Our crews keep marinas and small harbours clean, and today they skim floating litter with hand nets from a dinghy.
We want a small unmanned solar catamaran to do this work, ten boats a year.

1. Sweep a path at least 500 mm wide at 0.5 m/s, and take in floating litter up to an empty 2-litre bottle, 110 mm across.
2. Hold 5 kg of wet litter, and keep it when the boat stops, turns or backs off.
3. One person on a jetty astern must be able to take the catch out by hand, without tools.
4. Turn on the spot between pontoons.
5. Run 4 hours on a charge, without sun, at a mean draw of 45 W. The supply is 12.8 V nominal, to suit our 14.6 V jetty chargers.
6. Put back at least 100 Wh on a day with five hours of full sun.
7. Weigh no more than 20 kg empty, and travel on a 1,200 x 1,000 mm pallet.
8. Work in 300 mm of water, and survive touching bottom on a slipway.
9. Stay afloat with one bow holed.
10. The standard 12 mm test finger must not reach a propeller.
11. A person on the quay must be able to stop the drives. Backing into a wall must not do so, and releasing the stop must not restart them.
12. Carry our fleet's satellite receiver and compass (54 mm across, 14 mm high, 32 g, 4 mm cable) under open sky and away from power wiring. It must take a 20 N sideways push.
13. Live outdoors in fresh or salt harbour water.
14. Let the crew isolate the batteries by hand before transport.
15. Parts and outside work should cost at most €6,000 a boat, with at most €1,000 of dedicated tooling for the whole series.

## Design

**What the harbour asks of the boat**

Three load cases set the structure: 5 kg of catch afloat, the loaded boat carried by its frame, and the loaded basket drawn out astern. I budget 15 kg for the empty boat but size the structure for 17, so 22 kg loaded. The energy is 45 W x 4 h = 180 Wh.

**Two hulls with the basket between them**

The hulls stand 656 mm apart between centres, and their fine bows gather that whole width. The boat is 858 mm wide and 991 mm long over the basket's floats. Spreading the hulls to the pallet's full 1,000 mm would add 142 mm of path that nobody asks for, and lengthen every crossbeam.

A conveyor could lift the litter aboard. Rising 180 mm at 30 degrees, it would take 312 mm of tunnel length from the basket, and need a third drive. A trailing net is lighter, but it can drift into the propellers when the boat backs. A rigid basket wins.

The waterplane is about 0.26 m², so 5 kg sinks the boat about 19 mm. Light, she floats 135 mm below the hull tops. That leaves about 116 mm loaded, or some 30 litres of reserve. The batteries lie forward to balance the panel and thrusters.

**Hulls without moulds**

A moulded hull needs left and right tools about 0.9 m long, which €1,000 will not buy. I print the hulls in PA12 powder, each in three sections of 220, 354 and 332 mm, bonded over 12 mm spigots. Printing lets 2.2 mm walls carry bulkheads, battery cradle, beam troughs and skeg in one piece. The sections stand on end in the powder, and are sealed and painted.

The bulkhead behind each bow is closed, so a holed bow floods alone. Each bow has its own vent, leak probe and drain. Foam fills part of the bow and stern bays.

**Three tubes hold it together**

The crossbeams are 6063-T6 tube with 1.5 mm walls: 20 x 20 mm front and aft, 40 x 20 mm in the middle. As a worst case, the loaded boat hangs from the middle of one small beam. Each hull then pulls 108 N at 328 mm, or 35,400 N mm. Over a section modulus of 637 mm³ that is 56 MPa, and about 46 MPa at the drilled section 140 mm out, well below the 170 MPa yield. Sawing and drilling need no tooling.

**A weir that lets litter in and keeps it there**

An open mouth would lose the catch whenever the boat backs. A hinged polypropylene flap, 373 mm wide and rising 120 mm from its hinge, closes it. The hinge lies 65 mm under water. At 0.5 m/s the stream presses with 125 Pa; over 373 x 65 mm that is 3 N, about 98 N mm round the hinge. The stainless spring resists with an estimated 46 N mm shut and 73 open, so the stream should press the flap's crest under water, and the spring shuts it when the boat slows. A vane on each hull leads in what drifts along its side.

**Emptying from the jetty**

The basket is laser-cut and folded 5052 sheet, 1.5 mm thick. Its rims slide in 4 mm grooves in milled HDPE rails. The port plunger locks it home. Lifted, it lets the basket come 240 mm, until the starboard rim meets the other plunger with about 280 mm still in the rails. There a folding bail swings up clear of the panel, the second plunger is lifted, and the basket comes away in one hand. Two foam floats on its handle help carry it while it is drawn.

**Thrust and steering**

One central thruster with a rudder would stand in the basket's way out, and a rudder does nothing at rest. I put a bought reversible ducted thruster under each stern and steer by difference.

Treated as a blunt wall, the loaded basket mouth drags 0.5 x 1,000 x 0.5² x 1.2 x 0.037 m² = 5.6 N; the hulls add perhaps 1.5 N. The thrusters should give about 23 N each. Their motors turn the propellers directly: 130 W at 75% and 3,000 rpm is 0.31 N m. Water-lubricated bushes carry the shaft.

Each thruster hangs on a 6 mm acetal plate, which keeps aluminium away from stainless steel under water. Stainless grilles close both ends of the duct, since it draws from astern in reverse. The skeg ahead of the duct reaches 5 mm lower, so on a level bottom it touches first. When the boat backs onto a slope of over 4 degrees, the duct's lowest edge, 72 mm farther aft, touches first.

**Energy**

Lead-acid batteries, used to half their charge, would need 360 Wh, or about 10 kg at 35 Wh/kg: half the mass limit. Two 12.8 V, 10 Ah lithium iron phosphate packs weigh 2.4 kg, hold 256 Wh and accept the jetty chargers. One pack alone would last only 2.3 hours.

A 20 W panel gives about 80 Wh in five sun hours at 80% efficiency, which is too little. A 30 W panel gives 120 Wh and fits over the basket.

**Dry electronics and a stop that stays stopped**

A printed housing covers the electronics, which stand on a 2 mm aluminium floor. The floor's shaded underside sheds their heat. All six outside cables plug in from below, so the housing lifts off with ten screws and no outside plug pulled. Pulling the two pack plugs isolates the batteries.

Motor cables run from the thrusters through hull clips, along the rails and under the middle beam. Each battery cable leaves its hull through a gland.

The stop button faces astern, with a guard standing 10 mm beyond it. It opens the drive relay and clears an arming latch, so its release restarts nothing. It is in reach only when the stern is, so the crew also carries a hand-held radio stop. Its own receiver, in the housing, has a contact in series with the button, which opens when the radio stop is pressed or its signal is lost.

The satellite receiver stands on a short mast, 186 mm above the deck. The battery leads inside peak at 54 mm. A 20 N push, 80 mm above the mast foot, bends the 8 mm tube with 1,600 N mm, or 38 MPa, against a yield of 240 MPa. The foot's far screws pull only about 28 N each.

**Other pieces at ten boats a year**

Decks are routed from 4 mm ASA, and one foredeck outline serves both sides. Mast fittings are turned, the bail is bent from tube, and flat gaskets are cut from sponge. Panel, packs, thrusters, modules, connectors and fasteners are bought.

**Building and servicing**

Hull sections are bonded and leak-tested, and the packs strapped in. Beams, rails and thrusters follow, then the electronics floor, decks, switch box and panel. The housing goes on before its plugs, and the basket slides in last. Batteries come out under a five-screw lid and a removable bar.

**Check against the brief**

The model does not yet include two changes needed before release: it still has the lower hull tops and basket walls, and a skeg that does not shield the duct on a slope.

1. Path: met, 656 mm against 500. Speed: to be tested. Bottle: missed when full. It floats about 105 mm high. The cable saddles under the middle beam hang about 106 mm above the water on the light boat, so it barely passes, and only about 87 mm with 5 kg aboard. Before release the hull tops, with beams and rails, must rise 30 mm: 87 + 30 = 117 mm. That makes the basket's walls taller and adds some mass, which takes a little of the 12 mm left over the bottle. The deeper hull sections, and the float line and trim that they give, have to be worked out first; then the bottle's passage is to be tested with 5 kg aboard.
2. Capacity and keeping the catch: to be tested. With litter packed aft and the basket at its out-stop, its edge may be only 30 mm above the water. That trim must be worked out again with the taller walls.
3. Emptying by hand: to be tested from a jetty. It needs no tools, and 5 kg plus the basket is about 6.6 kg.
4. Turning: to be tested.
5. Endurance: 256 x 0.8 / 45 = 4.6 h, if the mean draw holds; to be tested. Voltage met. The charge circuit, behind a 5 A fuse, is laid out for 2 A from a jetty charger beside the panel's 2 A; what the chargers give is still to be asked.
6. Sun: 120 Wh calculated; to be tested.
7. Pallet: met, 991 x 858 mm on 1,200 x 1,000. Mass: to be tested. The budget is 15 kg, though the parts may add up to nearer 17.
8. Depth: 328 - 135 + 19 = 212 mm at full load, about 230 mm with full thrust, against 300: met by calculation. Grounding: open. The skeg must reach deeper or farther aft, to shield the duct when backing onto a slipway; then to be tested.
9. Holed bow: to be tested, above all with a full basket. A holed battery bay raises an alarm, but I do not claim the boat survives it. The flooded float line has to be worked out, and foam added there if she sinks.
10. Test finger: to be tested. Grille slots are 8 mm wide, and so is the slit that lets the grille past the cable. Slots that ran into the slit would open 11.4 mm there, so a 2.5 mm bar on each side of it keeps them apart. A width of 8 mm stops the finger's 12 mm body, but its tapered tip goes in a little way.
11. Stop: to be tested, above all the radio's range. The circuit and the guard are laid out for it. The button alone would miss the need while the stern is out of reach; the radio stop covers that as far as its signal carries. Beyond that its contact opens within 1 s, so at collecting speed the drives push the boat at most 0.5 m/s x 1 s = 0.5 m further.
12. Receiver: open sky met, as all else stays under 130 mm; side load met by calculation; compass to be tested beside live cables.
13. Harbour water: to be tested. Stainless screws still meet aluminium above the water, so salt needs rinsing off, and an insulating paste is still to be specified.
14. Isolation: met, two plugs.
15. Cost: not costed. Quotes must be summed against the €6,000 and the €1,000 before release. Mould-free hulls, cut sheet, sawn tube and the shared foredeck serve it.

The battery lids are a further weak spot: five screws must hold a long seal, so I use a soft hollow one and leak-test every lid.

design.py (build123d, millimetres) builds the pieces and their assembly, and ends with product, the parts list, where each made piece names the folder of its shop programs. Its other words: bodies: what moves as one, the first standing still; joins: how the copies of a body hold; joints: a tree, each at 0 in the pose drawn; after: joints that move first; holds_by: the pair that keeps a setting, or hand, or load; flexible: thin and springy; stops: copies that meet at the end of a range; springs: their two ends; cables: drawn only; order: each copy with the way it comes from, and how far; show: about six seconds of the product at work; comes_out: pulls right out; slack: loose by nature, but captive; carries: the load of its use; yearly: how many are made in a year; spec: the ratings, loads, sizes and flows of such a product; aside: pushed off its place meanwhile; drives: what moves each axis; tools: tool points with their payload; balances: it walks, flies, swims or balances. Part 1 of 4:

FILE: design.py
"""Solar litter-collecting catamaran. The bows point to -y, port is +x, and z = 0 lies under the skegs."""

import functools
import math

from build123d import *


SIDES = (-1, 1)  # starboard, port
UPWARD = (Align.CENTER, Align.CENTER, Align.MIN)
DOWNWARD = (Align.CENTER, Align.CENTER, Align.MAX)

# ---- Fasteners and seals
CLEAR = {2.5: 2.9, 3: 3.4, 4: 4.5, 5: 5.5, 6: 6.6}
INSERTS = {3: (5, 8, 9), 4: (8, 10, 11), 6: (10, 12, 14), 8: (10, 12, 16)}  # length, depth of the hole, diameter of the boss; the stock series, whose hole is d + 1
SINK = {3: 6.72, 4: 8.96}  # ISO 10642 heads
STANDOFF_D, STUD, CLINCH = 4.2, (3, 10), (5.4, 0.9, 7.9, 2)  # self-clinching parts; the M4 nut's shank and body
GLAND_PLAY, GLAND_WALL = 0.4, 3
SEAT_PLAY = 0.4  # a side, round what is set into a printed piece
WASHER_T, WASHER_SEAT = 1, 0.8  # EPDM washers under glands, sockets, vents and antennas, squeezed by a fifth
LOCKNUT_H = 2.8  # brass gland nuts
LEAD_IN, BORE_LEAD_IN = 0.8, 0.4  # chamfers on printed and on turned seats
GASKET_T, GASKET_SEAT, GASKET_W, GASKET_PLAY = 3, 2, 10, 0.5  # EPDM sponge, squeezed by a third
HATCH_GASKET_T, HATCH_SEAT = 6, 4  # aft hatches and housing: still squeezed by a quarter between the screws
# The battery lids have only five screws, so their seal is a hollow D section, 10 wide. At 0.1 N/mm it lifts a lid by under 1 of its 2.5 mm of squeeze.
BULB_H, BULB_SEAT = 8, 5.5

# ---- Hulls: x from the hull's own centreline, z from its flat top
# Afloat the water stands 135 under the sheer. The keel is deepest under the basket, so that 5 kg of catch bring the boat from 1 degree by the bow to 1 by the stern.
DECK_Z, DECK_T, DEPTH = 332, 4, 222
SHEER_Z = DECK_Z - DECK_T
HULL_X = 328
TIP_Y, BOW_Y, WIDEST_Y, TRANSOM_Y = -478, -258, 30, 428
HULL_HALF, FORE_R, AFT_R, BOW_CURVE = 101, 1170, 2350, 0.00015
STEM = [(TIP_Y, -102), (-458, -68), (-434, -36), (-405, -16), (-340, -5), (BOW_Y, 0)]  # the reverse stem and the bow's top
BOW_EDGE = [(TIP_Y, 2), (-444, 24), (-400, 26), (-330, 14), (BOW_Y, 3)]  # height of the rounded deck edge
KEEL = [(TIP_Y, -108), (-440, -124), (-400, -140), (-340, -160), (BOW_Y, -180), (-180, -196), (-60, -213), (90, -DEPTH),
        (200, -220), (290, -214), (340, -212), (TRANSOM_Y, -212)]  # under water
KEEL_FLAT = 0.3  # share of the width
JOINT_Y, SPIGOT, BOND = 96, 12, 0.35  # bonded section joints
WALL, TOP_WALL, BULKHEAD, RIB, COAMING, SOLID_TIP = 2.2, 2.5, 2.5, 2, 2.5, 33  # the coaming is what stays under a hatch's groove
FORE_HATCH = (96, -207, -28, 10)  # width, from, to, corner radius
AFT_HATCH = (84, 130, 320, 8)
HATCH_LIP = 3
BAR_Y, BAR, BAR_SCREW_X = -114, (94, 20, 6), 41  # the hatch bar takes the middle deck screw
BATTERY, BATTERY_Y, CRADLE_Z, STRAP_Y, STRAP = (65, 151, 95), -126, -176, -150, (25, 1.5)  # 12.8 V 10 Ah, 151 x 65 case
RIBS_Y, RIB_DEEP, RIB_Z = (-180, -22), 12, -160  # side ribs of the battery bay
LIMBER, BREATHER, BREATHER_Z = 10, 10, -32  # bilge water reaches the probes; the aft bay breathes, and its probe's lead passes, 100 above the water
# The collision bulkhead is tight, so a holed bow floods alone. The bow breathes through a membrane vent, and has its own probe and its own drain.
BOW_VENT_Z, BOW_PROBE_Z = -40, -164  # in the bulkhead; the probe screws in from the battery bay
BOW_PROBE = (12, 5, 8)  # length of its M8 thread, of its hexagon and of its cable boot
BOW_DRAIN, BOW_DRAIN_X, BOW_CHANNEL = (-246, -171), -57, (-24, 6)  # y, z and seat of the M8 screw in the inner bilge; x and bore of its closed channel
DRAIN_Z = -204  # M8 drain screw in the transom
FUSE = (30, 36, 16)  # on the battery strap
PROBE, PROBES = (24, 10, 5), [(-37, -206), (140, -217)]  # y and z in the battery bay, and in the aft bay behind the joint
POWER_PORT, VENT_PORT = (-144, -20, 16), (-104, -46, 12)  # y, z and thread of the openings in the inner wall
FRAMES_Y, FRAME_Z, WEB_Y = (170, 275), -194, (154, 394)  # ring frames and centre web of the aft bay, which carry the skeg
SKEG_END, SKEG_ROOT, SKEG_FOOT = 283, (128, 11), (48, 7)  # chord and thickness; it takes groundings, and the boat's weight ashore
MOUTH_HALF, MOUTH_Y = 178, -42  # where the guide vanes end, just inside the basket's walls
VANE_T, VANE_ANGLE, VANE_Z, VANE_RIBS = 2.5, 35, (-170, -62), (-145, -85)
VANE_LIP = 10  # it stiffens the free edge, stops the basket, and leaves under 5 to its wall
CLIPS, CLIP_L, CLIP_WALL, CLIP_RISE = (0.25, 0.48, 0.71), 10, 2.4, 4.2  # for the motor cable, at these shares of the way from keel to sheer
BOW_FOAM, BOW_FOAM_Z, BOW_FOAM_ANGLE = (68, 110, 80), -92, 14  # mean width, length, height
STERN_FOAM = (76, 182, 90)  # the basket's floats add 2.4 litres of reserve to these blocks

# ---- Crossbeams, let into the hulls' tops
BEAM_H, BEAM_WALL, BEAM_CORNER, KEY_HOLE = 20, 1.5, 0.5, 11
FRONT_BEAM = dict(y=-240, w=20, end=58, bolts=[(-28, -240), (28, -240)])
MIDDLE_BEAM = dict(y=18, w=40, end=90, bolts=[(-48, 11), (48, 11)])
AFT_BEAM = dict(y=405, w=20, end=58, bolts=[(-40, 405), (40, 405)])
SLEEVE = (4.3, 8, BEAM_H - BEAM_WALL)  # bore, diameter, length: screws that pass through a beam clamp on a spacer
SLEEVE_HOLE = 8.2
FLOOR_SCREWS = [(s * x, y) for x, y in ((140, -240), (120, 5)) for s in SIDES]  # from below, into clinch nuts
FRONT_DECK_SCREWS = [(-51, -240), (51, -240)]
REAR_DECK_SCREWS = [(-76, 5), (76, 5)]

# ---- Decks
FOREDECK_END, DECK_CORNER = 20, 3
FLOOR_EDGE, FLOOR_KINK_R, LID_GAP = [(188, BOW_Y), (200, -140), (182, FOREDECK_END)], 20, 0.6  # the lids part from the floor at the housing's foot
FLOOR_T = 2  # the housing's floor is aluminium: a stiff seal face, and the heat sink of all that stands on it, in the shade over the water
FLOOR_Z = FLOOR_T - DECK_T
AFT_DECK = [(87, 41), (81, 250), (62, 422)]  # half width and y at the front, on the curve and at the stern
EDGING_T, EDGING_INSET = 4, 0.5
LID_SCREWS = [(x, y) for x in (-64, 64) for y in (134, 222, 310)]  # flush and white

# ---- Panel and its brackets
PANEL, PANEL_Y, PANEL_LIFT = (464, 438, 25), 223, 35
FRAME_WALL, FRAME_LIP, FRAME_FOOT, LAMINATE_T = 1.5, 8, 24, 3.5
GLASS_ROOM, GLASS_BED = 1.5, 0.5  # silicone round the laminate's edge
LAMINATE = (PANEL[0] - 2 * (FRAME_WALL + GLASS_ROOM), PANEL[1] - 2 * (FRAME_WALL + GLASS_ROOM), LAMINATE_T)
GLASS_SLOT = LAMINATE_T + 2 * GLASS_BED
CELL, CELL_PITCH, CELL_GRID, CELL_Y = (106, 47, 0.3), (111, 50), (4, 8), 219
JUNCTION, JUNCTION_AT = (50, 60, 15), (-160, 385)
BRACKET_Y, BRACKET_W, BRACKET_T = (68, 357), 45, 3
BRACKET_TOE, BRACKET_HEEL, BRACKET_KNEE, BRACKET_END = 321, 296, 290, 208
BRACKET_SCREW_X, BRACKET_PITCH, PANEL_BOLT_X = 311, 20, 219

# ---- Housing: z from the deck
HOUSE_H, HOUSE_FRONT, HOUSE_BACK, HOUSE_LIP = 92, -256, -12, 5
ROOF_X, ROOF_FRONT, ROOF_BACK = 118, -163, -24
SHOULDER = (199, -140, 68)  # the widest corner
CHEEK, CHIN_X, CHEEK_TOP, BACK_X = (188, -243), 174, (180, -183, 71), 184
HOUSE_WALL, HOUSE_EDGE = 2.5, 3
HOUSE_SEAL = (320, -217, -34, 14)  # width, from, to, corner radius
HOUSE_RIB = 18  # stands on the gasket's channel from screw to screw
HOUSE_SCREWS = [(x, y) for x in (-150, -50, 50, 150) for y in (-224, -27)] + [(-167, -126), (167, -126)]  # from below, outside the gasket
DOWELS, DOWEL, DOWEL_HOLE = [(s * 100, -22) for s in SIDES], (5, 5), 5.6  # they find the floor before the gasket touches it
HOUSE_PRINT_TILT = 38  # it lies slantwise in the powder bed
WINDOW, WINDOW_Z = (48, 20, 2), 82
CAMERA_D, CAMERA_L, CAMERA_Y = 14, 32, -161
ANTENNA_X, ANTENNA_Y, ANTENNA_D, ANTENNA_H, SMA_HOLE = 107, -116, 12, 36, 6.5
HOUSE_VENT = (95, 22)  # x and z in the rear wall
# All sockets are in the floor and face down, where a hand in the tunnel closes round each plug's sleeve. No outside cable ends on the housing.
SOCKET_Y, MOTOR_SOCKET_X, PANEL_SOCKET_X, SWITCH_SOCKET_X = -64, 130, -82, 82  # their elbows point aft
PACK_SOCKETS = [(s * 132, POWER_PORT[0]) for s in SIDES]  # their elbows point at the hulls' glands
SOCKET_OUT, SOCKET_IN, SOCKET_HEX = 11, 16, 3
ELBOW_DROP, ELBOW_L, ELBOW_D = 18, 36, 14

# ---- Mast
MAST_AT, MAST_PAD_Z = (-152, -78), 89
FOOT_D, FOOT_T, HUB_D, FOOT_H, FOOT_CIRCLE = 48, 4, 16, 24, 36
MAST_D, MAST_BORE, MAST_L, MAST_PLAY = 8, 5, 90, 0.1
MAST_CLAMP_Z = 17
GROMMET_HOLE = 6.5
DISH_D, DISH_T, DISH_HUB_D, DISH_HUB_H = 58, 3, 13, 12
GNSS_D, GNSS_H = 54, 14
MAST_SEAL = (16, 2)  # O-ring

# ---- Electronics: z from the deck
SHEET_T, SHEET_R = 1.5, 1.5
POST, POST_DEEP = 8, 6  # blind standoffs, flush with the floor's underside
POST_TOP = POST - DECK_T
HEAT_PAD_SQUEEZE = 1  # the computer's screws press the pad down to the standoffs
HEAT_PAD, HEAT_PAD_X = (40, 40, POST - FLOOR_T + HEAT_PAD_SQUEEZE), -12  # at its free height, under the computer's processor
BOARD, BOARD_Y, BOARD_HOLE = (124, 80, 1.6), -92, 3.2
BOARD_HOLES = [(x, y) for x in (-57, 57) for y in (-35, 35)]
BOARD_TOP = POST_TOP + BOARD[2]
XT60, XT30, XH2, XH6 = (15.5, 8.1, 24), (10.2, 5.2, 18), (7.4, 5.8, 10), (17.4, 5.8, 10)  # mated pairs, all top-entry
XH7, MR30 = (19.9, 5.8, 10), (13.5, 5.3, 18)
XT60_PINS, XT30_PINS = (7.2, 4.5), (5, 2.7)  # pitch and hole
BATTERY_PLUGS = [(s * 42, 24) for s in SIDES]
DRIVE_PLUGS = [(s * 50, 2) for s in SIDES]
LEAK_PLUGS = [(s * 53, -21) for s in SIDES]
CHARGER_PLUG, COMPUTER_PLUG, PILOT_PLUG, SWITCH_PLUG = (-40, -33), (42, -34), (12, -34), (0, 33)
ESC, ESC_X, ESC_Y, MOTOR_PLUG_Y = (26, 46, 10), 98, -98, -81
RADIO, RADIO_Y = (40, 16, 8), -134
STOP_RADIO, STOP_RADIO_AT = (28, 40, 14), (129, -102)  # between the port sockets
CHARGER, CHARGER_AT, CHARGER_HOLES = (76, 44, 20), (-70, -168), 86
CHARGER_INLET = (CHARGER_AT[0] - 15, CHARGER_AT[1] + 14)
PILOT, PILOT_AT = (39, 54, 18), (2, -172)
COMPUTER, COMPUTER_AT = (85, 56, 1.6), (72, -172)
COMPUTER_HOLES = [(x, y) for x in (-39, 19) for y in (-24.5, 24.5)]  # 58 x 49, M2.5

# ---- Switch box on the aft beam: y from the beam's aft face, z from the box's middle
BOX, BOX_Z, BOX_WALL, BOX_RIM = (124, 48, 54), DECK_Z + 5, 2.5, 8
BOX_Y = AFT_BEAM["y"] + AFT_BEAM["w"] / 2
BEAM_Z = SHEER_Z - BEAM_H / 2
BOX_EAR_X, BOX_EAR_T, BOX_GLAND = 84, 9, (38, 10)  # the ears bear a hand that leans on the guard, or lifts the stern by it
FACE, FACE_SCREWS = (146, 54, 3), [(x, z) for x in (-67, 67) for z in (-19, 19)]
STOP_HOLE, MAIN_SWITCH, CHARGE_SOCKET = 22.3, (-37, 0, 19.3), (37, -5, 12.3)  # x, z, hole
BOX_SEAL_W, BOX_FLANGE = 5, 10
STOP_H = 22  # the mushroom, over the face
# A guard stands 10 beyond the mushroom: its shelf meets piles, its cheeks meet quay edges and hulls. It is open above and astern, for a palm.
SHROUD_T, SHROUD_PLAY, SHROUD_PAST, SHROUD_BEVEL, SHROUD_DRAIN = 3, 0.5, 10, 12, 5

# ---- Thrusters: z along the shaft, aft, from the stator base; y up
THRUSTER_Y, NOZZLE_R, PAD_H, PAD_AT, PAD_PITCH = 345, 49, 53, 21, 19  # pad: 4 x M3 on a 19 mm square
POD_R, PROP_R, PROP_PITCH, SHAFT_D, CABLE_AT = 20.5, 38, 56, 5, -22
THRUSTER_Z = NOZZLE_R + 5  # the skeg reaches 5 lower than the nozzle
MOUNT, MOUNT_Y, MOUNT_CORNER = (70, 118, 6), 360, 9
MOUNT_SCREWS = [(x, y) for y in (312, 408) for x in (-26, 26)]
MOUNT_Z, CABLE_Y = THRUSTER_Z + PAD_H, THRUSTER_Y + CABLE_AT
GUARD_Y, GUARD_R, GUARD_EYE, GUARD_RINGS, GUARD_SLIT = 333, 45, 22, ((34, 42), (24, 32)), 8
CABLE_D, LEAD_D, PACK_CABLE_D = 6.3, 6, 8  # the thruster's own cable; panel and switch cables; battery cables

# ---- Rails, basket and flap
RAIL, RAIL_X, RAIL_BOLT_X, RAIL_BOLT_Y = (30, 538, 20), 194, 217, (29, AFT_BEAM["y"])
RAIL_Y, RAIL_TOP = sum(RAIL_BOLT_Y) / 2, SHEER_Z - BEAM_H
GROOVE_DEEP, GROOVE_W, GROOVE_UNDER = 16, 4, 11
FLARE_L, FLARE_UP, FLARE_DOWN = 20, 4, 3  # the groove's mouth is 11 high
PLUNGER_X, PLUNGER_Y, PLUNGER_NOTCH = 207, 456, 7  # the knobs stand free behind the panel
PLUNGER_PIN, PLUNGER_STROKE, PLUNGER_THREAD, PLUNGER_HEAD = 4, 6, GROOVE_UNDER, 35  # M8 x 1 index plunger with a short thread
SADDLE_Y, SADDLE_CABLE_X, SADDLE_REACH, SADDLE_PILOT, PILOT_DEEP = (RAIL_Y - 55, RAIL_Y + 55), 207, 10, 2.7, 11
PANEL_SADDLE_X, SADDLE_GRIP = -232, 0.7  # a saddle squeezes the sheath by a tenth
BEAM_SADDLE_Y = 26  # four saddles hold the aft-going cables up under the middle beam
PAN_HALF, PAN_FRONT, PAN_BACK, PAN_Z = 191, MOUTH_Y + 4, 387, SHEER_Z - 214
PAN_IN, PAN_Y = PAN_HALF - SHEET_T, (PAN_FRONT + PAN_BACK) / 2
RIM_HALF, RIM_BACK, RIM_Z, RIM_TAIL = 209, 470, RAIL_TOP - GROOVE_UNDER - GROOVE_W, 50  # the rims run on past the screen, to the plungers
TAB_Z = (SHEER_Z - 122, SHEER_Z - 88)  # a tab on each wall stops the basket on its vane, and the flap
SLOT, SLOT_PITCH, SLOT_LAND = (82, 8), (89, 12.5), 7  # a slot is left out where it would come nearer to a fixing
SCREEN_T, SCREEN_Y, SCREEN_FLANGE, SCREEN_Z = SHEET_T, PAN_BACK - 2, 24, (PAN_Z + 4, RIM_Z)
SCREEN_RIVETS, RIVET_HOLE = [(SCREEN_Y - 15, z) for z in (PAN_Z + 20, PAN_Z + 88, PAN_Z + 156)], 4.2
SCREEN_LIP = (364, 14, 8)  # length, width and rise of the lip that stiffens the screen's top edge
# The handle is a bar between the walls' tails, with a float at each end. The floats run dry while the basket is empty. They carry the drawn basket:
# with 5 kg at the out-stop the boat trims 5 to 6 degrees, and the screen's top stays some 30 above the water. They also fend off astern, and keep a dropped basket afloat.
HANDLE_D, HANDLE_BORE, HANDLE_EDGE = 10, 5, 12  # the bore is the core of M6
HANDLE_AT = (RIM_BACK - HANDLE_EDGE, SHEER_Z - 86)
FLOAT_D, FLOAT_L, FLOAT_EDGE, FLOAT_BORE = 110, 130, 10, 9.5
ROD_D, ROD_TAP = 8, 14
# The port plunger locks the basket home. Lifted, it lets the handle draw the basket until a shoulder of the starboard rim meets the other plunger, with 280 mm
# still in the rails. There the bail is clear of the panel and swings up; the starboard plunger is lifted, and the basket comes off.
# The load holds the bail's tails against two stops, so the basket hangs from the grip, 260 above its centre: within 7 degrees of level, empty or with 5 kg.
BASKET_OUT, BASKET_TRAVEL = 240, 530
BAIL_D, BAIL_WALL, BAIL_L, BAIL_R, BAIL_TAIL, BAIL_AT = 12, 1.5, 155, 40, 36, (PAN_Y + 25, SHEER_Z - 48)
BAIL_SPACER, BAIL_HOLE = (4.3, 6, BAIL_D + 1), 7  # it hangs loose on its spacers, so that grit falls through
BAIL_X = PAN_IN - BAIL_SPACER[2] / 2
BAIL_UP, BAIL_LEVER = 82, 28  # degrees from folded to the stops, which are spacers like the pivots, so far down the tails
BAIL_STOP = tuple(Vector(*BAIL_AT) + Vector(-BAIL_LEVER, -(BAIL_D + BAIL_SPACER[1]) / 2).rotate(Axis.Z, BAIL_UP))[:2]
STRUT = (BAIL_AT[0] + 105, BAIL_AT[1] - (BAIL_D + ROD_D) / 2)  # it braces the walls and carries the folded bail, far aft, so that nothing crosses the mouth
# The flap is a weir of polypropylene, hinged 65 under water. A spring holds it shut against the tabs, its crest 50 out of the water (40 loaded),
# and keeps it so while the basket is carried. The stream presses the crest under from about 0.35 m/s, and 20 mm or more at the collecting speed of 0.5.
# Its feet stop it 8 degrees short of level, so that going astern gets under it; there the spring and its own lightness lift 65 g at the crest.
HINGE = (MOUTH_Y + 26, PAN_Z + 14)
HINGE_H = HINGE[1] - PAN_Z - SHEET_T  # over the pan's floor
FLAP_T, FLAP_HALF, FLAP_L, FLAP_OFFSET, FLAP_EAR, FLAP_CORNER, FLAP_LIP = 2, PAN_IN - 3, 120, 12, 10, 6, 14
BUSH_D, BUSH_BORE, BUSH_L, BUSH_RIM = 11, 8.2, 5, (15, 2)
FLAP_LIE, FLAP_FOOT = 82, (20, 45)  # degrees aft of upright; length of a foot's sole, and of its root
FLAP_STOP = Vector(HINGE[0] - MOUTH_Y - SHEET_T, TAB_Z[1] - HINGE[1])  # from the hinge forward and up to a tab's edge
FLAP_LEAN = round(math.degrees(math.atan2(FLAP_STOP.X, FLAP_STOP.Y) - math.asin(FLAP_OFFSET / FLAP_STOP.length)), 2)  # shut, it leans forward
FLAP_SWING = FLAP_LIE + FLAP_LEAN
# The torsion spring winds tighter as the flap opens: 0.31 N mm a degree, 46 N mm shut, 73 open, 790 MPa. A nylon seat keeps it off the aluminium.
SPRING_WIRE, SPRING_R, SPRING_COILS, SPRING_PITCH, SPRING_PRELOAD = 1, 6.75, 12, 1.4, 150
SPRING_LEGS = (22, 40)  # in the seat's groove, and on the flap's back
SPRING_SPLAY = math.degrees(math.asin((FLAP_OFFSET - FLAP_T - SPRING_WIRE / 2) / math.hypot(SPRING_R, SPRING_LEGS[1])) - math.atan(SPRING_R / SPRING_LEGS[1]))
SPRING_WRAP = round(360 * SPRING_COILS + 90 - FLAP_LEAN - SPRING_SPLAY, 1)
SPRING_W = SPRING_PITCH * SPRING_WRAP / 360
ARBOR_D, ARBOR_L, SEAT_CHEEK, SEAT_FOOT, SEAT_GROOVE = 11, 24, (15, 3), (9, 24), (2, 2)  # the cheek's diameter and thickness; the foot's two ends in y; the groove's width and depth
SEAT_X, SEAT_PEG, SEAT_PEG_Y = SPRING_W / 2 + 2, 4, 15  # the cheek's face; a peg in the pan's floor keeps the seat in the middle


# ======== Helpers

def along(table, y):
    """The value at y of a smooth curve through the table's rows, which never overshoots them."""
    rates = [(b[1] - a[1]) / (b[0] - a[0]) for a, b in zip(table, table[1:])]
    slopes = [rates[0], *(2 * p * q / (p + q) if p * q > 0 else 0 for p, q in zip(rates, rates[1:])), rates[-1]]
    k = min(max(sum(row[0] <= y for row in table) - 1, 0), len(rates) - 1)
    (y0, a), (y1, b) = table[k], table[k + 1]
    h, t = y1 - y0, (y - y0) / (y1 - y0)
    return (1 + 2 * t) * (1 - t) ** 2 * a + t * (1 - t) ** 2 * h * slopes[k] + t * t * (3 - 2 * t) * b + t * t * (t - 1) * h * slopes[k + 1]


def half_beam(y):
    """Half the hull's width: two arcs from the widest place, and a nearly straight entry."""
    if y < BOW_Y:
        root = WIDEST_Y - BOW_Y
        return half_beam(BOW_Y) - (BOW_Y - y) * root / math.sqrt(FORE_R ** 2 - root ** 2) - BOW_CURVE * (BOW_Y - y) ** 2
    r = FORE_R if y < WIDEST_Y else AFT_R
    return HULL_HALF - r + math.sqrt(r * r - (y - WIDEST_Y) ** 2)


def station(y, inset, bow):
    """The hull's section at y, drawn in by inset: a flat keel, round bilges, upright sides; at the bow a rounded deck edge too."""
    lean = lambda f: inset * math.hypot(1, f(y + 0.5) - f(y - 0.5))
    b = half_beam(y) - lean(half_beam)
    keel = along(KEEL, y) + lean(lambda v: along(KEEL, v))
    top = along(STEM, min(y, BOW_Y)) - lean(lambda v: along(STEM, min(v, BOW_Y))) if bow else -inset
    edge = min(along(BOW_EDGE, min(y, BOW_Y)), 0.45 * (top - keel)) if bow else -(inset + 2)
    flat, high, crown = KEEL_FLAT * b, top - keel, b - min(0.4 * edge + 1, 0.55 * b)
    side = [(flat, keel), (0.72 * b, keel), (b, keel + 0.1 * high), (b, keel + 0.3 * high), (b, keel + 0.6 * high), (b, top - edge)]
    curves = [side, [(b, top - edge), (b, top - 0.25 * edge), (crown, top)]] if bow else [side]
    port = [[Vector(x, y, z) for x, z in curve] for curve in curves]
    starboard = [[Vector(-x, y, z) for x, z in curve[::-1]] for curve in curves[::-1]]
    return Wire([*(Edge.make_bezier(*c) for c in port), Edge.make_line(port[-1][-1], starboard[0][0]),
                 *(Edge.make_bezier(*c) for c in starboard), Edge.make_line(starboard[-1][-1], port[0][0])])


@functools.cache
def hull_loft(inset, bow):
    """The skin of the bow, or of the hull aft of it, drawn in by inset; it runs a little past its ends."""
    start, end, count = (TIP_Y + SOLID_TIP * bool(inset), BOW_Y + 22, 22) if bow else (BOW_Y - 42, TRANSOM_Y + 42, 35)
    return Solid.make_loft([station(start + (end - start) * k / count, inset, bow) for k in range(count + 1)])


def hull_body(start, end, inset=0, bow=False, top=0):
    """The hull between two stations, drawn in by inset; aft of the bow its top is cut flat at -top."""
    with BuildPart() as body:
        add(hull_loft(inset, bow))
        block((-HULL_HALF - 9, HULL_HALF + 9), (start, end), (-DEPTH - 9, 9 if bow else -top), Mode.INTERSECT)
    return body.part


def patch(width, start, end, corner, grow=0):
    """A rounded rectangle on the centreline, from y = start to end, grown all round."""
    with BuildSketch() as shape:
        with Locations((0, (start + end) / 2)):
            RectangleRounded(width + 2 * grow, end - start + 2 * grow, max(corner + grow, 1))
    return shape.sketch


def band(outline, inner, outer):
    """The ring between two growths of a patch."""
    with BuildSketch() as ring:
        add(patch(*outline, outer))
        add(patch(*outline, inner), mode=Mode.SUBTRACT)
    return ring.sketch


def block(x, y, z, mode=Mode.ADD):
    """A box between two values on each axis."""
    with Locations((sum(x) / 2, sum(y) / 2, sum(z) / 2)):
        Box(abs(x[1] - x[0]), abs(y[1] - y[0]), abs(z[1] - z[0]), mode=mode)


def pegs(places, d, z0, z1, mode=Mode.ADD, plane=Plane.XY):
    """Round bosses, or holes, square to the plane, from z0 to z1."""
    with Locations(*[plane * Pos(u, v, min(z0, z1)) for u, v in places]):
        Cylinder(d / 2, abs(z1 - z0), align=UPWARD, mode=mode)


def holes(places, d, z0, z1, plane=Plane.XY):
    pegs(places, d, z0, z1, Mode.SUBTRACT, plane)


def mouth(d, place, lead=BORE_LEAD_IN):
    """The chamfer at the mouth of a bore; the place's own z points out of it."""
    with Locations(place):
        Cone(d / 2 - lead, d / 2 + lead, 2 * lead, align=DOWNWARD, mode=Mode.SUBTRACT)


def insert_holes(places, size, z, way=-1, plane=Plane.XY):
    """Blind holes for heat-set inserts, from the face at z."""
    holes(places, size + 1, z - way, z + way * INSERTS[size][1], plane)


def turned(*points):
    """The half section (r, z) of a round piece."""
    with BuildSketch(Plane.XZ) as section:
        Polygon(*points, align=None)
    return section.sketch


def bent(plane, path, t, r):
    """The section of a strip of thickness t whose middle follows the path, with an inside radius r at each bend."""
    points = [Vector(*p) for p in path]
    ways = [(b - a).normalized() for a, b in zip(points, points[1:])]
    normals = [Vector(-w.Y, w.X) for w in ways]
    mitres = [normals[0], *((a + b) / (1 + a.dot(b)) for a, b in zip(normals, normals[1:])), normals[-1]]
    faces = {s: [p + m * (s * t / 2) for p, m in zip(points, mitres)] for s in (1, -1)}
    with BuildSketch() as section:
        Polygon(*faces[-1], *faces[1][::-1], align=None)
        for k in range(1, len(points) - 1):
            inside = 1 if ways[k - 1].cross(ways[k]).Z > 0 else -1
            fillet(section.vertices().sort_by_distance(faces[inside][k])[0], r)
            fillet(section.vertices().sort_by_distance(faces[-inside][k])[0], r + t)
    return plane * section.sketch


def slots(plane, centre, columns, rows, fixings=()):
    """A field of drain slots, which keeps clear of the fixings."""
    spots = [Vector(*centre) + place.position for place in GridLocations(*SLOT_PITCH, columns, rows).local_locations]
    clear = lambda spot: all(abs(spot.X - u) > SLOT[0] / 2 + SLOT_LAND or abs(spot.Y - v) > SLOT[1] / 2 + SLOT_LAND for u, v in fixings)
    with BuildSketch(plane) as field:
        with Locations(*filter(clear, spots)):
            SlotOverall(*SLOT)
    return field.sketch


def at(x, y, z, way=(0, 0, 1)):
    """The place of a piece whose own z points along way."""
    return Plane((x, y, z), x_dir=(0, 1, 0) if abs(way[0]) > 0.9 else (1, 0, 0), z_dir=way).location


def mirrored(piece):
    with BuildPart() as other:
        add(piece)
        mirror(about=Plane.YZ, mode=Mode.REPLACE)
    return other.part


ACROSS = Plane.YZ  # its points are (y, z), and it faces port
ASTERN = Plane.XZ  # its points are (x, z), and it faces forward
DOWN, AFT, FORWARD = (0, 0, -1), (0, 1, 0), (0, -1, 0)
BRACKET_SCREWS = [[(BRACKET_SCREW_X - HULL_X, y + s * BRACKET_PITCH / 2) for s in (-1, 1)] for y in BRACKET_Y]
BAR_SCREWS = [(s * BAR_SCREW_X, BAR_Y) for s in (-1, 1)]
PAD_Z = MOUNT_Z + MOUNT[2] - SHEER_Z


def port_face(y):
    """How far the spot face of a gland stands inboard of the hull's centreline."""
    return round(half_beam(y)) + 4


def trough_walls(beam, deck_screws=()):
    """What stays solid round a beam's trough."""
    block((-HULL_HALF - 9, HULL_HALF + 9), (beam["y"] - beam["w"] / 2 - 3, beam["y"] + beam["w"] / 2 + 3), (1, -BEAM_H - 3), Mode.SUBTRACT)
    holes(beam["bolts"], INSERTS[6][2], -BEAM_H, -BEAM_H - INSERTS[6][1] - WALL)
    if deck_screws:
        holes(deck_screws, INSERTS[4][2], -BEAM_H, -BEAM_H - INSERTS[4][1] - WALL)


def trough(beam, deck_screws=()):
    """The seat of a beam, open to the tunnel and closed outboard, with the holes for its inserts."""
    half = beam["w"] / 2 + SEAT_PLAY
    side = [(half, -BEAM_H), (half, -LEAD_IN), (half + LEAD_IN + 1, 1)]
    with BuildSketch(ACROSS.offset(beam["end"] + 1)) as section:
        Polygon(*[(beam["y"] + y, z) for y, z in side], *[(beam["y"] - y, z) for y, z in side[::-1]], align=None)
    extrude(section.sketch, amount=-beam["end"] - HULL_HALF - 9, mode=Mode.SUBTRACT)
    insert_holes(beam["bolts"], 6, -BEAM_H)
    if deck_screws:
        insert_holes(deck_screws, 4, -BEAM_H)


def hatch(outline, seat):
    """An opening in the hull's top with the groove for its gasket."""
    extrude(patch(*outline), amount=-seat - COAMING - 1, mode=Mode.SUBTRACT)
    extrude(band(outline, HATCH_LIP - GASKET_PLAY, HATCH_LIP + GASKET_W + GASKET_PLAY), amount=-seat, mode=Mode.SUBTRACT)


def probe_pad(y, z):
    """What stays solid under a leak probe."""
    block((-PROBE[0] / 2 - 2, PROBE[0] / 2 + 2), (y - PROBE[1] / 2 - 1, y + PROBE[1] / 2 + 1), (-DEPTH - 9, z), Mode.SUBTRACT)


def clip_place(share):
    """The motor cable's axis on the port hull's inner side, so far from keel to sheer; its z runs up along the skin, and its x points away from it."""
    side = station(CABLE_Y, 0, False).edges().sort_by(Axis.X)[0]
    side = side if (side @ 0).Z < (side @ 1).Z else side.reversed()
    up = side % share
    out = Vector(-up.Z, 0, up.X)
    return Plane(side @ share + out * CLIP_RISE, x_dir=out, z_dir=up)


def guide_vane():
    """It leads what drifts along the port hull's inner side into the basket."""
    tip, slope = MOUTH_HALF - HULL_X, math.tan(math.radians(VANE_ANGLE))
    thick, root = VANE_T / math.cos(math.radians(VANE_ANGLE)), -0.7 * HULL_HALF
    front = MOUTH_Y - (root - tip) / slope
    with BuildPart() as vane:
        with BuildSketch(Plane.XY.offset(VANE_Z[0])):
            Polygon((tip, MOUTH_Y), (root, front), (root + thick, front), (tip + thick, MOUTH_Y), align=None)
        extrude(amount=VANE_Z[1] - VANE_Z[0])
        block((tip + VANE_T, tip + VANE_LIP), (MOUTH_Y - VANE_T, MOUTH_Y), VANE_Z)
        with BuildSketch(*[Plane.XY.offset(z) for z in VANE_RIBS]):
            Polygon((tip + thick, MOUTH_Y - 2), (root + thick / 2, front + 1), (root + thick / 2, MOUTH_Y - 2), align=None)
        extrude(amount=RIB)
    return vane.part


def skeg():
    with BuildPart() as fin:
        for (chord, thick), z in ((SKEG_FOOT, -SHEER_Z), (SKEG_ROOT, FRAME_Z - 14)):
            with BuildSketch(Plane.XY.offset(z)):
                with Locations((0, SKEG_END - chord / 2)):
                    Ellipse(chord / 2, thick / 2, rotation=90)
        loft()
    return fin.part


# ======== Hulls

def make_bow():
    with BuildPart() as bow:
        add(hull_body(TIP_Y - 1, BOW_Y, bow=True))
        add(hull_body(TIP_Y, BOW_Y + 1, WALL, bow=True), mode=Mode.SUBTRACT)
    return bow.part


@functools.cache
def make_port_mid_hull():
    wide, floor = (-HULL_HALF - 9, HULL_HALF + 9), -DEPTH - 9
    half_w, half_l = BATTERY[0] / 2, BATTERY[1] / 2
    (drain_y, drain_z), (channel_x, channel_d), (insert_l, _, boss) = BOW_DRAIN, BOW_CHANNEL, INSERTS[8]
    with BuildPart() as ribs:
        for y in RIBS_Y:
            block(wide, (y - RIB / 2, y + RIB / 2), (RIB_Z, 1))
        add(hull_loft(WALL + RIB_DEEP, False), mode=Mode.SUBTRACT)
    with BuildPart() as room:  # the battery bay between two bulkheads
        add(hull_body(BOW_Y + BULKHEAD, JOINT_Y - BULKHEAD, WALL, top=TOP_WALL))
        trough_walls(FRONT_BEAM, FRONT_DECK_SCREWS)
        block(wide, (BOW_Y, FRONT_BEAM["y"]), (1, -BEAM_H - 3), Mode.SUBTRACT)
        trough_walls(MIDDLE_BEAM, REAR_DECK_SCREWS)
        extrude(patch(*FORE_HATCH, HATCH_LIP + GASKET_W + 3), amount=-BULB_SEAT - COAMING, mode=Mode.SUBTRACT)
        holes(BRACKET_SCREWS[0], INSERTS[4][2], 0, -INSERTS[4][1] - WALL)
        for y in (BATTERY_Y - half_l + 6, BATTERY_Y, BATTERY_Y + half_l - 6):  # floors under the cradle
            for s in (-1, 1):
                block((s * LIMBER / 2, s * wide[1]), (y - RIB / 2, y + RIB / 2), (floor, CRADLE_Z - 1), Mode.SUBTRACT)
        block((-half_w, half_w), (BATTERY_Y - half_l, BATTERY_Y + half_l), (CRADLE_Z - 3, CRADLE_Z), Mode.SUBTRACT)
        for s in (-1, 1):  # pockets for the ends of the battery
            block((-half_w - 3, half_w + 3), (BATTERY_Y + s * (half_l - 24), BATTERY_Y + s * (half_l + 3)), (CRADLE_Z - 3, CRADLE_Z + 20), Mode.SUBTRACT)
        probe_pad(*PROBES[0])
        holes([(0, BOW_PROBE_Z)], boss, -BOW_Y, -BOW_Y - insert_l, ASTERN)
        block((wide[0], channel_x + channel_d), (BOW_Y, drain_y + boss / 2 + 1), (floor, drain_z + boss / 2 + 1), Mode.SUBTRACT)  # solid round the bow's drain
        block((-RIB / 2, RIB / 2), (PROBES[0][0] + 14, JOINT_Y), (floor, FRAME_Z), Mode.SUBTRACT)  # centre web
        add(ribs.part, mode=Mode.SUBTRACT)
    with BuildPart() as hull:
        add(hull_body(BOW_Y, JOINT_Y))
        add(hull_body(BOW_Y - SPIGOT, BOW_Y + 1, WALL + BOND, bow=True))
        add(hull_body(BOW_Y - SPIGOT - 1, BOW_Y, 2 * WALL, bow=True), mode=Mode.SUBTRACT)
        add(hull_body(JOINT_Y - 1, JOINT_Y + SPIGOT, WALL + BOND, top=TOP_WALL + BOND))
        add(hull_body(JOINT_Y, JOINT_Y + SPIGOT + 1, 2 * WALL, top=TOP_WALL + WALL), mode=Mode.SUBTRACT)
        for end in (0, -1):
            chamfer(hull.faces().sort_by(Axis.Y)[end].outer_wire().edges(), LEAD_IN)
        for y, z, d in (POWER_PORT, VENT_PORT):
            pegs([(y, z)], 2 * d + 2, -port_face(y), -port_face(y) + 12, plane=ACROSS)
        pegs([BOW_DRAIN], boss, BOW_DRAIN_X, channel_x, plane=ACROSS)
        add(guide_vane())
        add(room.part, mode=Mode.SUBTRACT)
        for y, z, d in (POWER_PORT, VENT_PORT):
            holes([(y, z)], 2 * d - 3, -port_face(y) + GLAND_WALL, -port_face(y) + 16, ACROSS)
            holes([(y, z)], d + GLAND_PLAY, -port_face(y) - 1, -port_face(y) + 16, ACROSS)
        block((-half_w - 0.5, half_w + 0.5), (BATTERY_Y - half_l - 0.5, BATTERY_Y + half_l + 0.5), (CRADLE_Z, CRADLE_Z + 21), Mode.SUBTRACT)
        holes([(0, BREATHER_Z)], BREATHER, -JOINT_Y - 1, -JOINT_Y + BULKHEAD + 1, ASTERN)
        holes([(0, BOW_VENT_Z)], 12 + GLAND_PLAY, -BOW_Y + 1, -BOW_Y - BULKHEAD - 1, ASTERN)
        holes([(0, BOW_PROBE_Z)], 9, -BOW_Y + 1, -BOW_Y - insert_l - 1, ASTERN)
        insert_holes([BOW_DRAIN], 8, BOW_DRAIN_X, 1, ACROSS)
        holes([BOW_DRAIN], channel_d, BOW_DRAIN_X, channel_x + channel_d / 2 + 0.5, ACROSS)
        holes([(channel_x, drain_z)], channel_d - 0.5, -BOW_Y + 1, -drain_y, ASTERN)
        trough(FRONT_BEAM, FRONT_DECK_SCREWS)
        trough(MIDDLE_BEAM, REAR_DECK_SCREWS)
        hatch(FORE_HATCH, BULB_SEAT)
        for s in (-1, 1):  # lugs for the hatch bar
            block((s * (half_w + 2), s * (FORE_HATCH[0] / 2 + 6)), (BAR_Y - 13, BAR_Y + 13), (-BULB_SEAT - 0.5, -BAR[2] - INSERTS[4][1] - WALL))
        block((-BAR[0] / 2 - 0.5, BAR[0] / 2 + 0.5), (BAR_Y - BAR[1] / 2 - SEAT_PLAY, BAR_Y + BAR[1] / 2 + SEAT_PLAY), (0, -BAR[2]), Mode.SUBTRACT)
        insert_holes(BAR_SCREWS, 4, -BAR[2])
        insert_holes(BRACKET_SCREWS[0], 4, 0)
    return hull.part


def make_starboard_mid_hull():
    return mirrored(make_port_mid_hull())


@functools.cache
def make_port_aft_hull():
    wide, floor = (-HULL_HALF - 9, HULL_HALF + 9), -DEPTH - 9
    with BuildSketch() as pad:  # the seat of the thruster mount
        with Locations((0, MOUNT_Y)):
            RectangleRounded(*MOUNT[:2], MOUNT_CORNER)
    with BuildPart() as room:  # the buoyancy bay
        add(hull_body(JOINT_Y - 1, TRANSOM_Y - BULKHEAD, WALL, top=TOP_WALL))
        trough_walls(AFT_BEAM)
        block(wide, (AFT_BEAM["y"], TRANSOM_Y), (1, -BEAM_H - 3), Mode.SUBTRACT)
        extrude(patch(*AFT_HATCH, HATCH_LIP + GASKET_W + 3), amount=-HATCH_SEAT - COAMING, mode=Mode.SUBTRACT)
        holes(LID_SCREWS + BRACKET_SCREWS[1], INSERTS[4][2], 0, -INSERTS[4][1] - WALL)
        holes(MOUNT_SCREWS, INSERTS[4][2] + 3, floor, PAD_Z + 15)
        for y in FRAMES_Y:
            with BuildSketch(ASTERN.offset(-y)) as frame:
                Rectangle(2 * wide[1], -2 * floor)
                inner = half_beam(y) - 14
                Polygon((-45, FRAME_Z), (45, FRAME_Z), (inner, FRAME_Z + 45), (inner, 9), (-inner, 9), (-inner, FRAME_Z + 45), align=None, mode=Mode.SUBTRACT)
            extrude(amount=RIB / 2, both=True, mode=Mode.SUBTRACT)
        block((-RIB / 2, RIB / 2), WEB_Y, (floor, FRAME_Z), Mode.SUBTRACT)
        for y in FRAMES_Y:  # limber holes
            pegs([(s * LIMBER, along(KEEL, y) + WALL + 4) for s in SIDES], 7, -y - RIB, -y + RIB, plane=ASTERN)
        probe_pad(*PROBES[1])
        holes([(0, DRAIN_Z)], INSERTS[8][2], -TRANSOM_Y, -TRANSOM_Y + INSERTS[8][1], ASTERN)
    with BuildPart() as hull:
        add(hull_body(JOINT_Y, TRANSOM_Y))
        extrude(Pos(0, 0, PAD_Z) * pad.sketch, amount=16)
        add(skeg())
        with Locations(*[clip_place(share).location for share in CLIPS]):
            Cylinder(CABLE_D / 2 + CLIP_WALL, CLIP_L)
            Box(CLIP_RISE + 1.5, CABLE_D + CLIP_WALL, CLIP_L, align=(Align.MAX, Align.CENTER, Align.CENTER))
            Cylinder(CABLE_D / 2, CLIP_L, mode=Mode.SUBTRACT)
            Box(CABLE_D, 0.8 * CABLE_D, CLIP_L, align=(Align.MIN, Align.CENTER, Align.CENTER), mode=Mode.SUBTRACT)
        add(room.part, mode=Mode.SUBTRACT)
        holes([(0, DRAIN_Z)], 9, -TRANSOM_Y - 1, -TRANSOM_Y + INSERTS[8][1] + 1, ASTERN)
        trough(AFT_BEAM)
        hatch(AFT_HATCH, HATCH_SEAT)
        insert_holes(LID_SCREWS + BRACKET_SCREWS[1], 4, 0)
        holes(MOUNT_SCREWS, 5, PAD_Z - 9, PAD_Z + 12)
    return hull.part


def make_starboard_aft_hull():
    return mirrored(make_port_aft_hull())


def make_bow_probe():
    """Two electrodes stand out of its thread, into the bow."""
    stem, hexagon, boot = BOW_PROBE
    with BuildPart() as probe:
        with BuildSketch():
            RegularPolygon(6.5, 6, major_radius=False)
        extrude(amount=hexagon)
        pegs([(0, 0)], 8, -stem, hexagon + boot)
        pegs([(s * 2, 0) for s in SIDES], 1.5, -stem, -stem - 4)
    return probe.part


def make_bow_foam():
    run = BOW_FOAM[1] / 2
    taper = run * math.tan(math.radians(BOW_FOAM_ANGLE))
    with BuildPart() as foam:
        with BuildSketch():
            Polygon((-BOW_FOAM[0] / 2 + taper, -run), (BOW_FOAM[0] / 2 - taper, -run), (BOW_FOAM[0] / 2 + taper, run), (-BOW_FOAM[0] / 2 - taper, run), align=None)
        extrude(amount=BOW_FOAM[2] / 2, both=True)
    return foam.part


def make_stern_foam():
    with BuildPart() as foam:
        Box(*STERN_FOAM)
    return foam.part


def countersinks(places, size, z):
    with Locations(*[(x, y, z) for x, y in places]):
        Cone(0, SINK[size] / 2, SINK[size] / 2, align=DOWNWARD, mode=Mode.SUBTRACT)


def make_hatch_bar():
    with BuildPart() as bar:
        Box(*BAR, align=DOWNWARD)
        holes([(0, 0)], 4, 0, -BAR[2])
        ends = [(x, 0) for x, _ in BAR_SCREWS]
        holes(ends, CLEAR[4], 0, -BAR[2])
        countersinks(ends, 4, 0)
    return bar.part


def make_fore_gasket():
    """A bought ring of D section at its free height. Its hollow is not drawn"""
    r, path = GASKET_W / 2, patch(*FORE_HATCH, HATCH_LIP + GASKET_W / 2).wire()
    with BuildPart() as gasket:
        with BuildSketch(ASTERN.offset(-BAR_Y)):
            with Locations((FORE_HATCH[0] / 2 + HATCH_LIP + r, BULB_H - r)):
                Circle(r)
                Rectangle(2 * r, 2 * r, align=(Align.CENTER, Align.MAX), mode=Mode.SUBTRACT)
                Rectangle(2 * r, BULB_H - r, align=(Align.CENTER, Align.MAX))
        sweep(path=path)
    return gasket.part


def make_aft_gasket():
    with BuildPart() as gasket:
        extrude(band(AFT_HATCH, HATCH_LIP, HATCH_LIP + GASKET_W), amount=HATCH_GASKET_T)
    return gasket.part


# ======== Crossbeams: x from the boat's centreline, y and z from the tube's axis

def on_hulls(places):
    """Places given from the port hull's centreline, on both hulls."""
    return [(s * (HULL_X + x), y) for s in SIDES for x, y in places]


DECK_SCREWS = on_hulls(FRONT_DECK_SCREWS + REAR_DECK_SCREWS)
RAIL_SCREWS = [(s * RAIL_BOLT_X, y) for s in SIDES for y in RAIL_BOLT_Y]
AFT_CABLES_X = [*(s * MOTOR_SOCKET_X for s in SIDES), PANEL_SOCKET_X, SWITCH_SOCKET_X]
BEAM_PILOTS = [(x + math.copysign(SADDLE_REACH, x), BEAM_SADDLE_Y - MIDDLE_BEAM["y"]) for x in AFT_CABLES_X]  # in the middle beam's lower wall


def beam_holes(beam):
    """Holes from above as (x, y, diameter, depth). Heads and spacers pass the upper wall and bear on the lower one."""
    rows = [(x, y - beam["y"], d, deep)
            for places, size, upper in ((on_hulls(beam["bolts"]), 6, KEY_HOLE), (RAIL_SCREWS, 5, KEY_HOLE), (DECK_SCREWS + FLOOR_SCREWS, 4, SLEEVE_HOLE))
            for d, deep in ((CLEAR[size], BEAM_H), (upper, BEAM_WALL)) for x, y in places if abs(y - beam["y"]) < beam["w"] / 2]
    return rows + [(PANEL_SADDLE_X - SADDLE_REACH, 0, SADDLE_PILOT, BEAM_WALL)] * (beam is AFT_BEAM)


def crossbeam(beam):
    with BuildPart() as tube:
        with BuildSketch(ACROSS):
            RectangleRounded(beam["w"], BEAM_H, BEAM_CORNER)
            Rectangle(beam["w"] - 2 * BEAM_WALL, BEAM_H - 2 * BEAM_WALL, mode=Mode.SUBTRACT)
        extrude(amount=HULL_X + beam["end"], both=True)
        for x, y, d, deep in beam_holes(beam):
            holes([(x, y)], d, BEAM_H / 2, BEAM_H / 2 - deep)
        if beam is MIDDLE_BEAM:
            holes(BEAM_PILOTS, SADDLE_PILOT, -BEAM_H / 2, BEAM_WALL - BEAM_H / 2)
        if beam is AFT_BEAM:
            for d, front in ((CLEAR[4], beam["w"]), (SLEEVE_HOLE, 0)):
                holes([(s * BOX_EAR_X, 0) for s in SIDES], d, -beam["w"], front, ASTERN)
    return tube.part


def make_front_beam():
    return crossbeam(FRONT_BEAM)


def make_middle_beam():
    return crossbeam(MIDDLE_BEAM)


def make_aft_beam():
    return crossbeam(AFT_BEAM)


# ======== Decks: z from the top face

CENTRE_SCREWS = on_hulls([(0, BAR_Y)])
BOARD_POSTS = [(x, BOARD_Y + y) for x, y in BOARD_HOLES]
CHARGER_STUDS = [(CHARGER_AT[0] + s * CHARGER_HOLES / 2, CHARGER_AT[1]) for s in (-1, 1)]
COMPUTER_POSTS = [(COMPUTER_AT[0] + x, COMPUTER_AT[1] + y) for x, y in COMPUTER_HOLES]

MOTOR_SOCKETS, SMALL_SOCKETS = [(x, SOCKET_Y) for x in AFT_CABLES_X[:2]], [(x, SOCKET_Y) for x in AFT_CABLES_X[2:]]
FLOOR_HOLES = [(HOUSE_SCREWS, CLEAR[4]), (DOWELS, DOWEL_HOLE), (FLOOR_SCREWS, CLINCH[0]), (BOARD_POSTS + COMPUTER_POSTS, STANDOFF_D), (CHARGER_STUDS, STUD[0])]


def barrel(edge):
    """An outline with straight ends and arched sides; edge gives three points (x, y) of its port side."""
    other = [(-x, y) for x, y in edge]
    with BuildSketch() as outline:
        with BuildLine():
            ThreePointArc(*edge)
            Line(edge[2], other[2])
            ThreePointArc(*other[::-1])
            Line(other[0], edge[0])
        make_face()
        fillet(outline.vertices(), DECK_CORNER)
    return outline.sketch


def floor_outline(grow=0):
    port = [(x + grow, y) for x, y in FLOOR_EDGE]
    with BuildSketch() as outline:
        Polygon(*port, *[(-x, y) for x, y in port[::-1]], align=None)
        fillet(outline.vertices().group_by(Axis.Y)[1], FLOOR_KINK_R)
    return outline.sketch


def make_housing_floor():
    with BuildPart() as floor:
        extrude(floor_outline(), amount=FLOOR_T, dir=DOWN)
        holes(PACK_SOCKETS + MOTOR_SOCKETS, 16 + GLAND_PLAY, 0, -FLOOR_T)
        holes(SMALL_SOCKETS, 12 + GLAND_PLAY, 0, -FLOOR_T)
        for places, d in FLOOR_HOLES:
            holes(places, d, 0, -FLOOR_T)
    return floor.part


def make_foredeck():
    """The lid of the port battery bay; turned over, it is the starboard one."""
    with BuildPart() as deck:
        extrude(barrel([(HULL_X + half_beam(y), y) for y in (BOW_Y, BAR_Y, FOREDECK_END)]), amount=DECK_T, dir=DOWN)
        split(bisect_by=Plane.YZ)
        extrude(floor_outline(LID_GAP), amount=DECK_T, dir=DOWN, mode=Mode.SUBTRACT)
        holes([(x, y) for x, y in DECK_SCREWS + CENTRE_SCREWS if x > 0], CLEAR[4], 0, -DECK_T)
    return deck.part


def make_port_aft_deck():
    with BuildPart() as deck:
        extrude(barrel(AFT_DECK), amount=DECK_T, dir=DOWN)
        holes(LID_SCREWS + BRACKET_SCREWS[0] + BRACKET_SCREWS[1], CLEAR[4], 0, -DECK_T)
        countersinks(LID_SCREWS, 4, 0)
    return deck.part


def make_starboard_aft_deck():
    return mirrored(make_port_aft_deck())


def make_edging():
    front, stern = AFT_DECK[0][1], TRANSOM_Y - EDGING_INSET
    with BuildPart() as edging:
        extrude(barrel([(half_beam(y) - EDGING_INSET, y) for y in (front, AFT_DECK[1][1], stern)]), amount=EDGING_T, dir=(0, 0, 1))
        lid = [(AFT_DECK[0][0] + 0.3, front - 2 * DECK_CORNER), *((x + 0.3, y + 0.3) for x, y in AFT_DECK[1:])]
        extrude(barrel(lid), amount=EDGING_T, dir=(0, 0, 1), mode=Mode.SUBTRACT)
    return edging.part


# ======== Housing and mast

def facet(*points):
    """The plane through three points of the housing's skin, facing outward."""
    a, b, c = (Vector(*p) for p in points)
    normal = (b - a).cross(c - a).normalized()
    return Plane(a, z_dir=normal if normal.dot(a - Vector(0, SHOULDER[1], HOUSE_H / 3)) > 0 else -normal)


FRONT_FACET = facet((0, HOUSE_FRONT, HOUSE_LIP), (1, HOUSE_FRONT, HOUSE_LIP), (0, ROOF_FRONT, HOUSE_H))
WINDOW_Y = HOUSE_FRONT + (WINDOW_Z - HOUSE_LIP) * (ROOF_FRONT - HOUSE_FRONT) / (HOUSE_H - HOUSE_LIP)
WINDOW_PLANE = Plane((0, WINDOW_Y, WINDOW_Z), x_dir=(1, 0, 0), z_dir=FRONT_FACET.z_dir)
MAST_SCREWS = [(FOOT_CIRCLE / 2 * math.cos(math.radians(a)), FOOT_CIRCLE / 2 * math.sin(math.radians(a))) for a in (45, 135, 225, 315)]
ANTENNAS = [(s * ANTENNA_X, ANTENNA_Y) for s in SIDES]
HOUSE_LIE = Rot(0, HOUSE_PRINT_TILT, 0)


def housing_body(inset, floor):
    wx, wy, wz = SHOULDER
    facets = [FRONT_FACET, facet((0, ROOF_BACK, HOUSE_H), (1, ROOF_BACK, HOUSE_H), (0, HOUSE_BACK, HOUSE_H - 16))]
    for s in SIDES:
        facets += [facet((s * ROOF_X, 0, HOUSE_H), (s * ROOF_X, wy, HOUSE_H), (s * wx, wy, wz)),
                   facet((s * CHEEK[0], CHEEK[1], 0), (s * wx, wy, 0), (s * wx, wy, wz)),
                   facet((s * BACK_X, HOUSE_BACK, 0), (s * wx, wy, 0), (s * wx, wy, wz)),
                   facet((s * CHIN_X, HOUSE_FRONT, HOUSE_LIP), (s * CHEEK[0], CHEEK[1], HOUSE_LIP), (s * CHEEK_TOP[0], *CHEEK_TOP[1:]))]
    with BuildPart() as body:
        block((-wx - 9, wx + 9), (HOUSE_FRONT + inset, HOUSE_BACK - inset), (floor, HOUSE_H - inset))
        for plane in facets:
            split(bisect_by=plane.offset(-inset), keep=Keep.BOTTOM)
    return body.part


def make_housing():
    mast_screws = [(MAST_AT[0] + x, MAST_AT[1] + y) for x, y in MAST_SCREWS]
    pad_under = MAST_PAD_Z - 15
    with BuildPart() as shell:
        add(housing_body(0, FLOOR_Z))
        fillet([e for e in shell.edges() if e.center().Z > HOUSE_H - 0.1], HOUSE_EDGE)
        add(housing_body(HOUSE_WALL, FLOOR_Z + HOUSE_WALL), mode=Mode.SUBTRACT)
        # the flange: gasket channel with its rib, screw bosses, dowels, and caps over the floor's front nuts
        foot, lip = Pos(0, 0, FLOOR_Z), GASKET_PLAY + HOUSE_WALL
        extrude(foot * patch(*HOUSE_SEAL, lip), amount=HATCH_SEAT + lip)
        extrude(foot * band(HOUSE_SEAL, GASKET_PLAY, lip), amount=HOUSE_RIB)
        extrude(foot * patch(*HOUSE_SEAL, -GASKET_W - lip), amount=HOUSE_RIB, mode=Mode.SUBTRACT)
        pegs(HOUSE_SCREWS, INSERTS[4][2], FLOOR_Z, FLOOR_Z + INSERTS[4][1] + HOUSE_WALL)
        extrude(foot * band(HOUSE_SEAL, -GASKET_W - GASKET_PLAY, GASKET_PLAY), amount=HATCH_SEAT, mode=Mode.SUBTRACT)
        insert_holes(HOUSE_SCREWS, 4, FLOOR_Z, 1)
        pegs(FLOOR_SCREWS[:2], CLINCH[2] + 2 + 2 * HOUSE_WALL, FLOOR_Z, FLOOR_Z + 4 + HOUSE_WALL)
        holes(FLOOR_SCREWS[:2], CLINCH[2] + 2, FLOOR_Z, FLOOR_Z + 4)
        pegs(DOWELS, DOWEL[0], FLOOR_Z, FLOOR_Z - DOWEL[1])
        chamfer(shell.edges().group_by(Axis.Z)[0], LEAD_IN)
        # mast pad with its O-ring groove
        pegs([MAST_AT], FOOT_D + 2, pad_under, MAST_PAD_Z)
        holes([MAST_AT], FOOT_D + 2, MAST_PAD_Z, HOUSE_H + 1)
        with BuildSketch(Plane.XY.offset(MAST_PAD_Z)):
            with Locations(MAST_AT):
                Circle(MAST_SEAL[0] / 2 + MAST_SEAL[1] + 0.5)
                Circle(MAST_SEAL[0] / 2 - 0.2, mode=Mode.SUBTRACT)
        extrude(amount=-0.75 * MAST_SEAL[1], mode=Mode.SUBTRACT)
        holes([MAST_AT], 10, pad_under, MAST_PAD_Z)
        insert_holes(mast_screws, 3, MAST_PAD_Z)
        holes(ANTENNAS, SMA_HOLE, HOUSE_H - 9, HOUSE_H)
        # window rebate and camera socket
        with Locations(WINDOW_PLANE * Pos(0, 0, -1)):
            Box(WINDOW[0] + 6, WINDOW[1] + 5, 3, align=DOWNWARD)
        with BuildSketch(WINDOW_PLANE):
            RectangleRounded(WINDOW[0] + 2 * SEAT_PLAY, WINDOW[1] + 2 * SEAT_PLAY, 3 + SEAT_PLAY)
        extrude(amount=-WINDOW[2], mode=Mode.SUBTRACT)
        with BuildSketch(WINDOW_PLANE):
            RectangleRounded(WINDOW[0] - 8, WINDOW[1] - 6, 2)
        extrude(amount=-5, mode=Mode.SUBTRACT)
        block((-10, 10), (CAMERA_Y + 5, CAMERA_Y + 25), (WINDOW_Z - 10, HOUSE_H - 1))
        socket_z = WINDOW_Z - SEAT_PLAY + 0.05  # the camera is bonded against the roof side of its socket
        holes([(0, socket_z)], CAMERA_D + 2 * SEAT_PLAY, -CAMERA_Y, -CAMERA_Y - 26, ASTERN)
        mouth(CAMERA_D + 2 * SEAT_PLAY, at(0, CAMERA_Y + 25, socket_z, AFT), LEAD_IN)
        holes([HOUSE_VENT], 12 + GLAND_PLAY, -HOUSE_BACK - 1, -HOUSE_BACK + HOUSE_WALL, ASTERN)
    with BuildPart() as housing:
        with Locations(HOUSE_LIE):
            add(shell.part)
    return housing.part


def make_housing_gasket():
    with BuildPart() as gasket:
        extrude(band(HOUSE_SEAL, -GASKET_W, 0), amount=HATCH_GASKET_T)
    return gasket.part


def make_window():
    with BuildPart() as window:
        with BuildSketch():
            RectangleRounded(*WINDOW[:2], 3)
        extrude(amount=WINDOW[2])
    return window.part


def flanged_hub(flange_d, flange_t, hub_d, height):
    """The outline (r, z) of a flange with a hub on it, from the hub's end to the flange's far face; every edge but the last is broken 0.5."""
    r, h, c = flange_d / 2, hub_d / 2, 0.5
    return [(h - c, height), (h, height - c), (h, flange_t + 1), (h + 1, flange_t), (r - c, flange_t), (r, flange_t - c), (r, 0)]


def make_mast_foot():
    with BuildPart() as foot:
        revolve(turned((0, 0), *flanged_hub(FOOT_D, FOOT_T, HUB_D, FOOT_H)[::-1], (0, FOOT_H)), Axis.Z)
        holes([(0, 0)], GROMMET_HOLE, 0, FOOT_H)
        holes([(0, 0)], MAST_D + MAST_PLAY, FOOT_T, FOOT_H)
        mouth(MAST_D + MAST_PLAY, at(0, 0, FOOT_H))
        holes(MAST_SCREWS, CLEAR[3], 0, FOOT_T)
        holes([(0, MAST_CLAMP_Z)], 3, 0, HUB_D, ACROSS)
    return foot.part


def make_grommet():
    r = GROMMET_HOLE / 2 + 0.2
    with BuildPart() as grommet:
        revolve(turned((2.1, -1.5), (4.5, -1.5), (4.5, 0), (r, 0), (r, FOOT_T - 0.5), (2.1, FOOT_T - 0.5)), Axis.Z)
    return grommet.part


def make_mast_tube():
    with BuildPart() as tube:
        pegs([(0, 0)], MAST_D, 0, MAST_L)
        holes([(0, 0)], MAST_BORE, 0, MAST_L)
    return tube.part


def make_mast_dish():
    with BuildPart() as dish:
        revolve(turned((0, 0), *flanged_hub(DISH_D, DISH_T, DISH_HUB_D, DISH_T + DISH_HUB_H)[::-1], (0, DISH_T + DISH_HUB_H)), Axis.Z)
        holes([(0, 0)], MAST_BORE, 0, DISH_T)
        holes([(0, 0)], MAST_D + MAST_PLAY, DISH_T, DISH_T + DISH_HUB_H)
        mouth(MAST_D + MAST_PLAY, at(0, 0, DISH_T + DISH_HUB_H))
    return dish.part
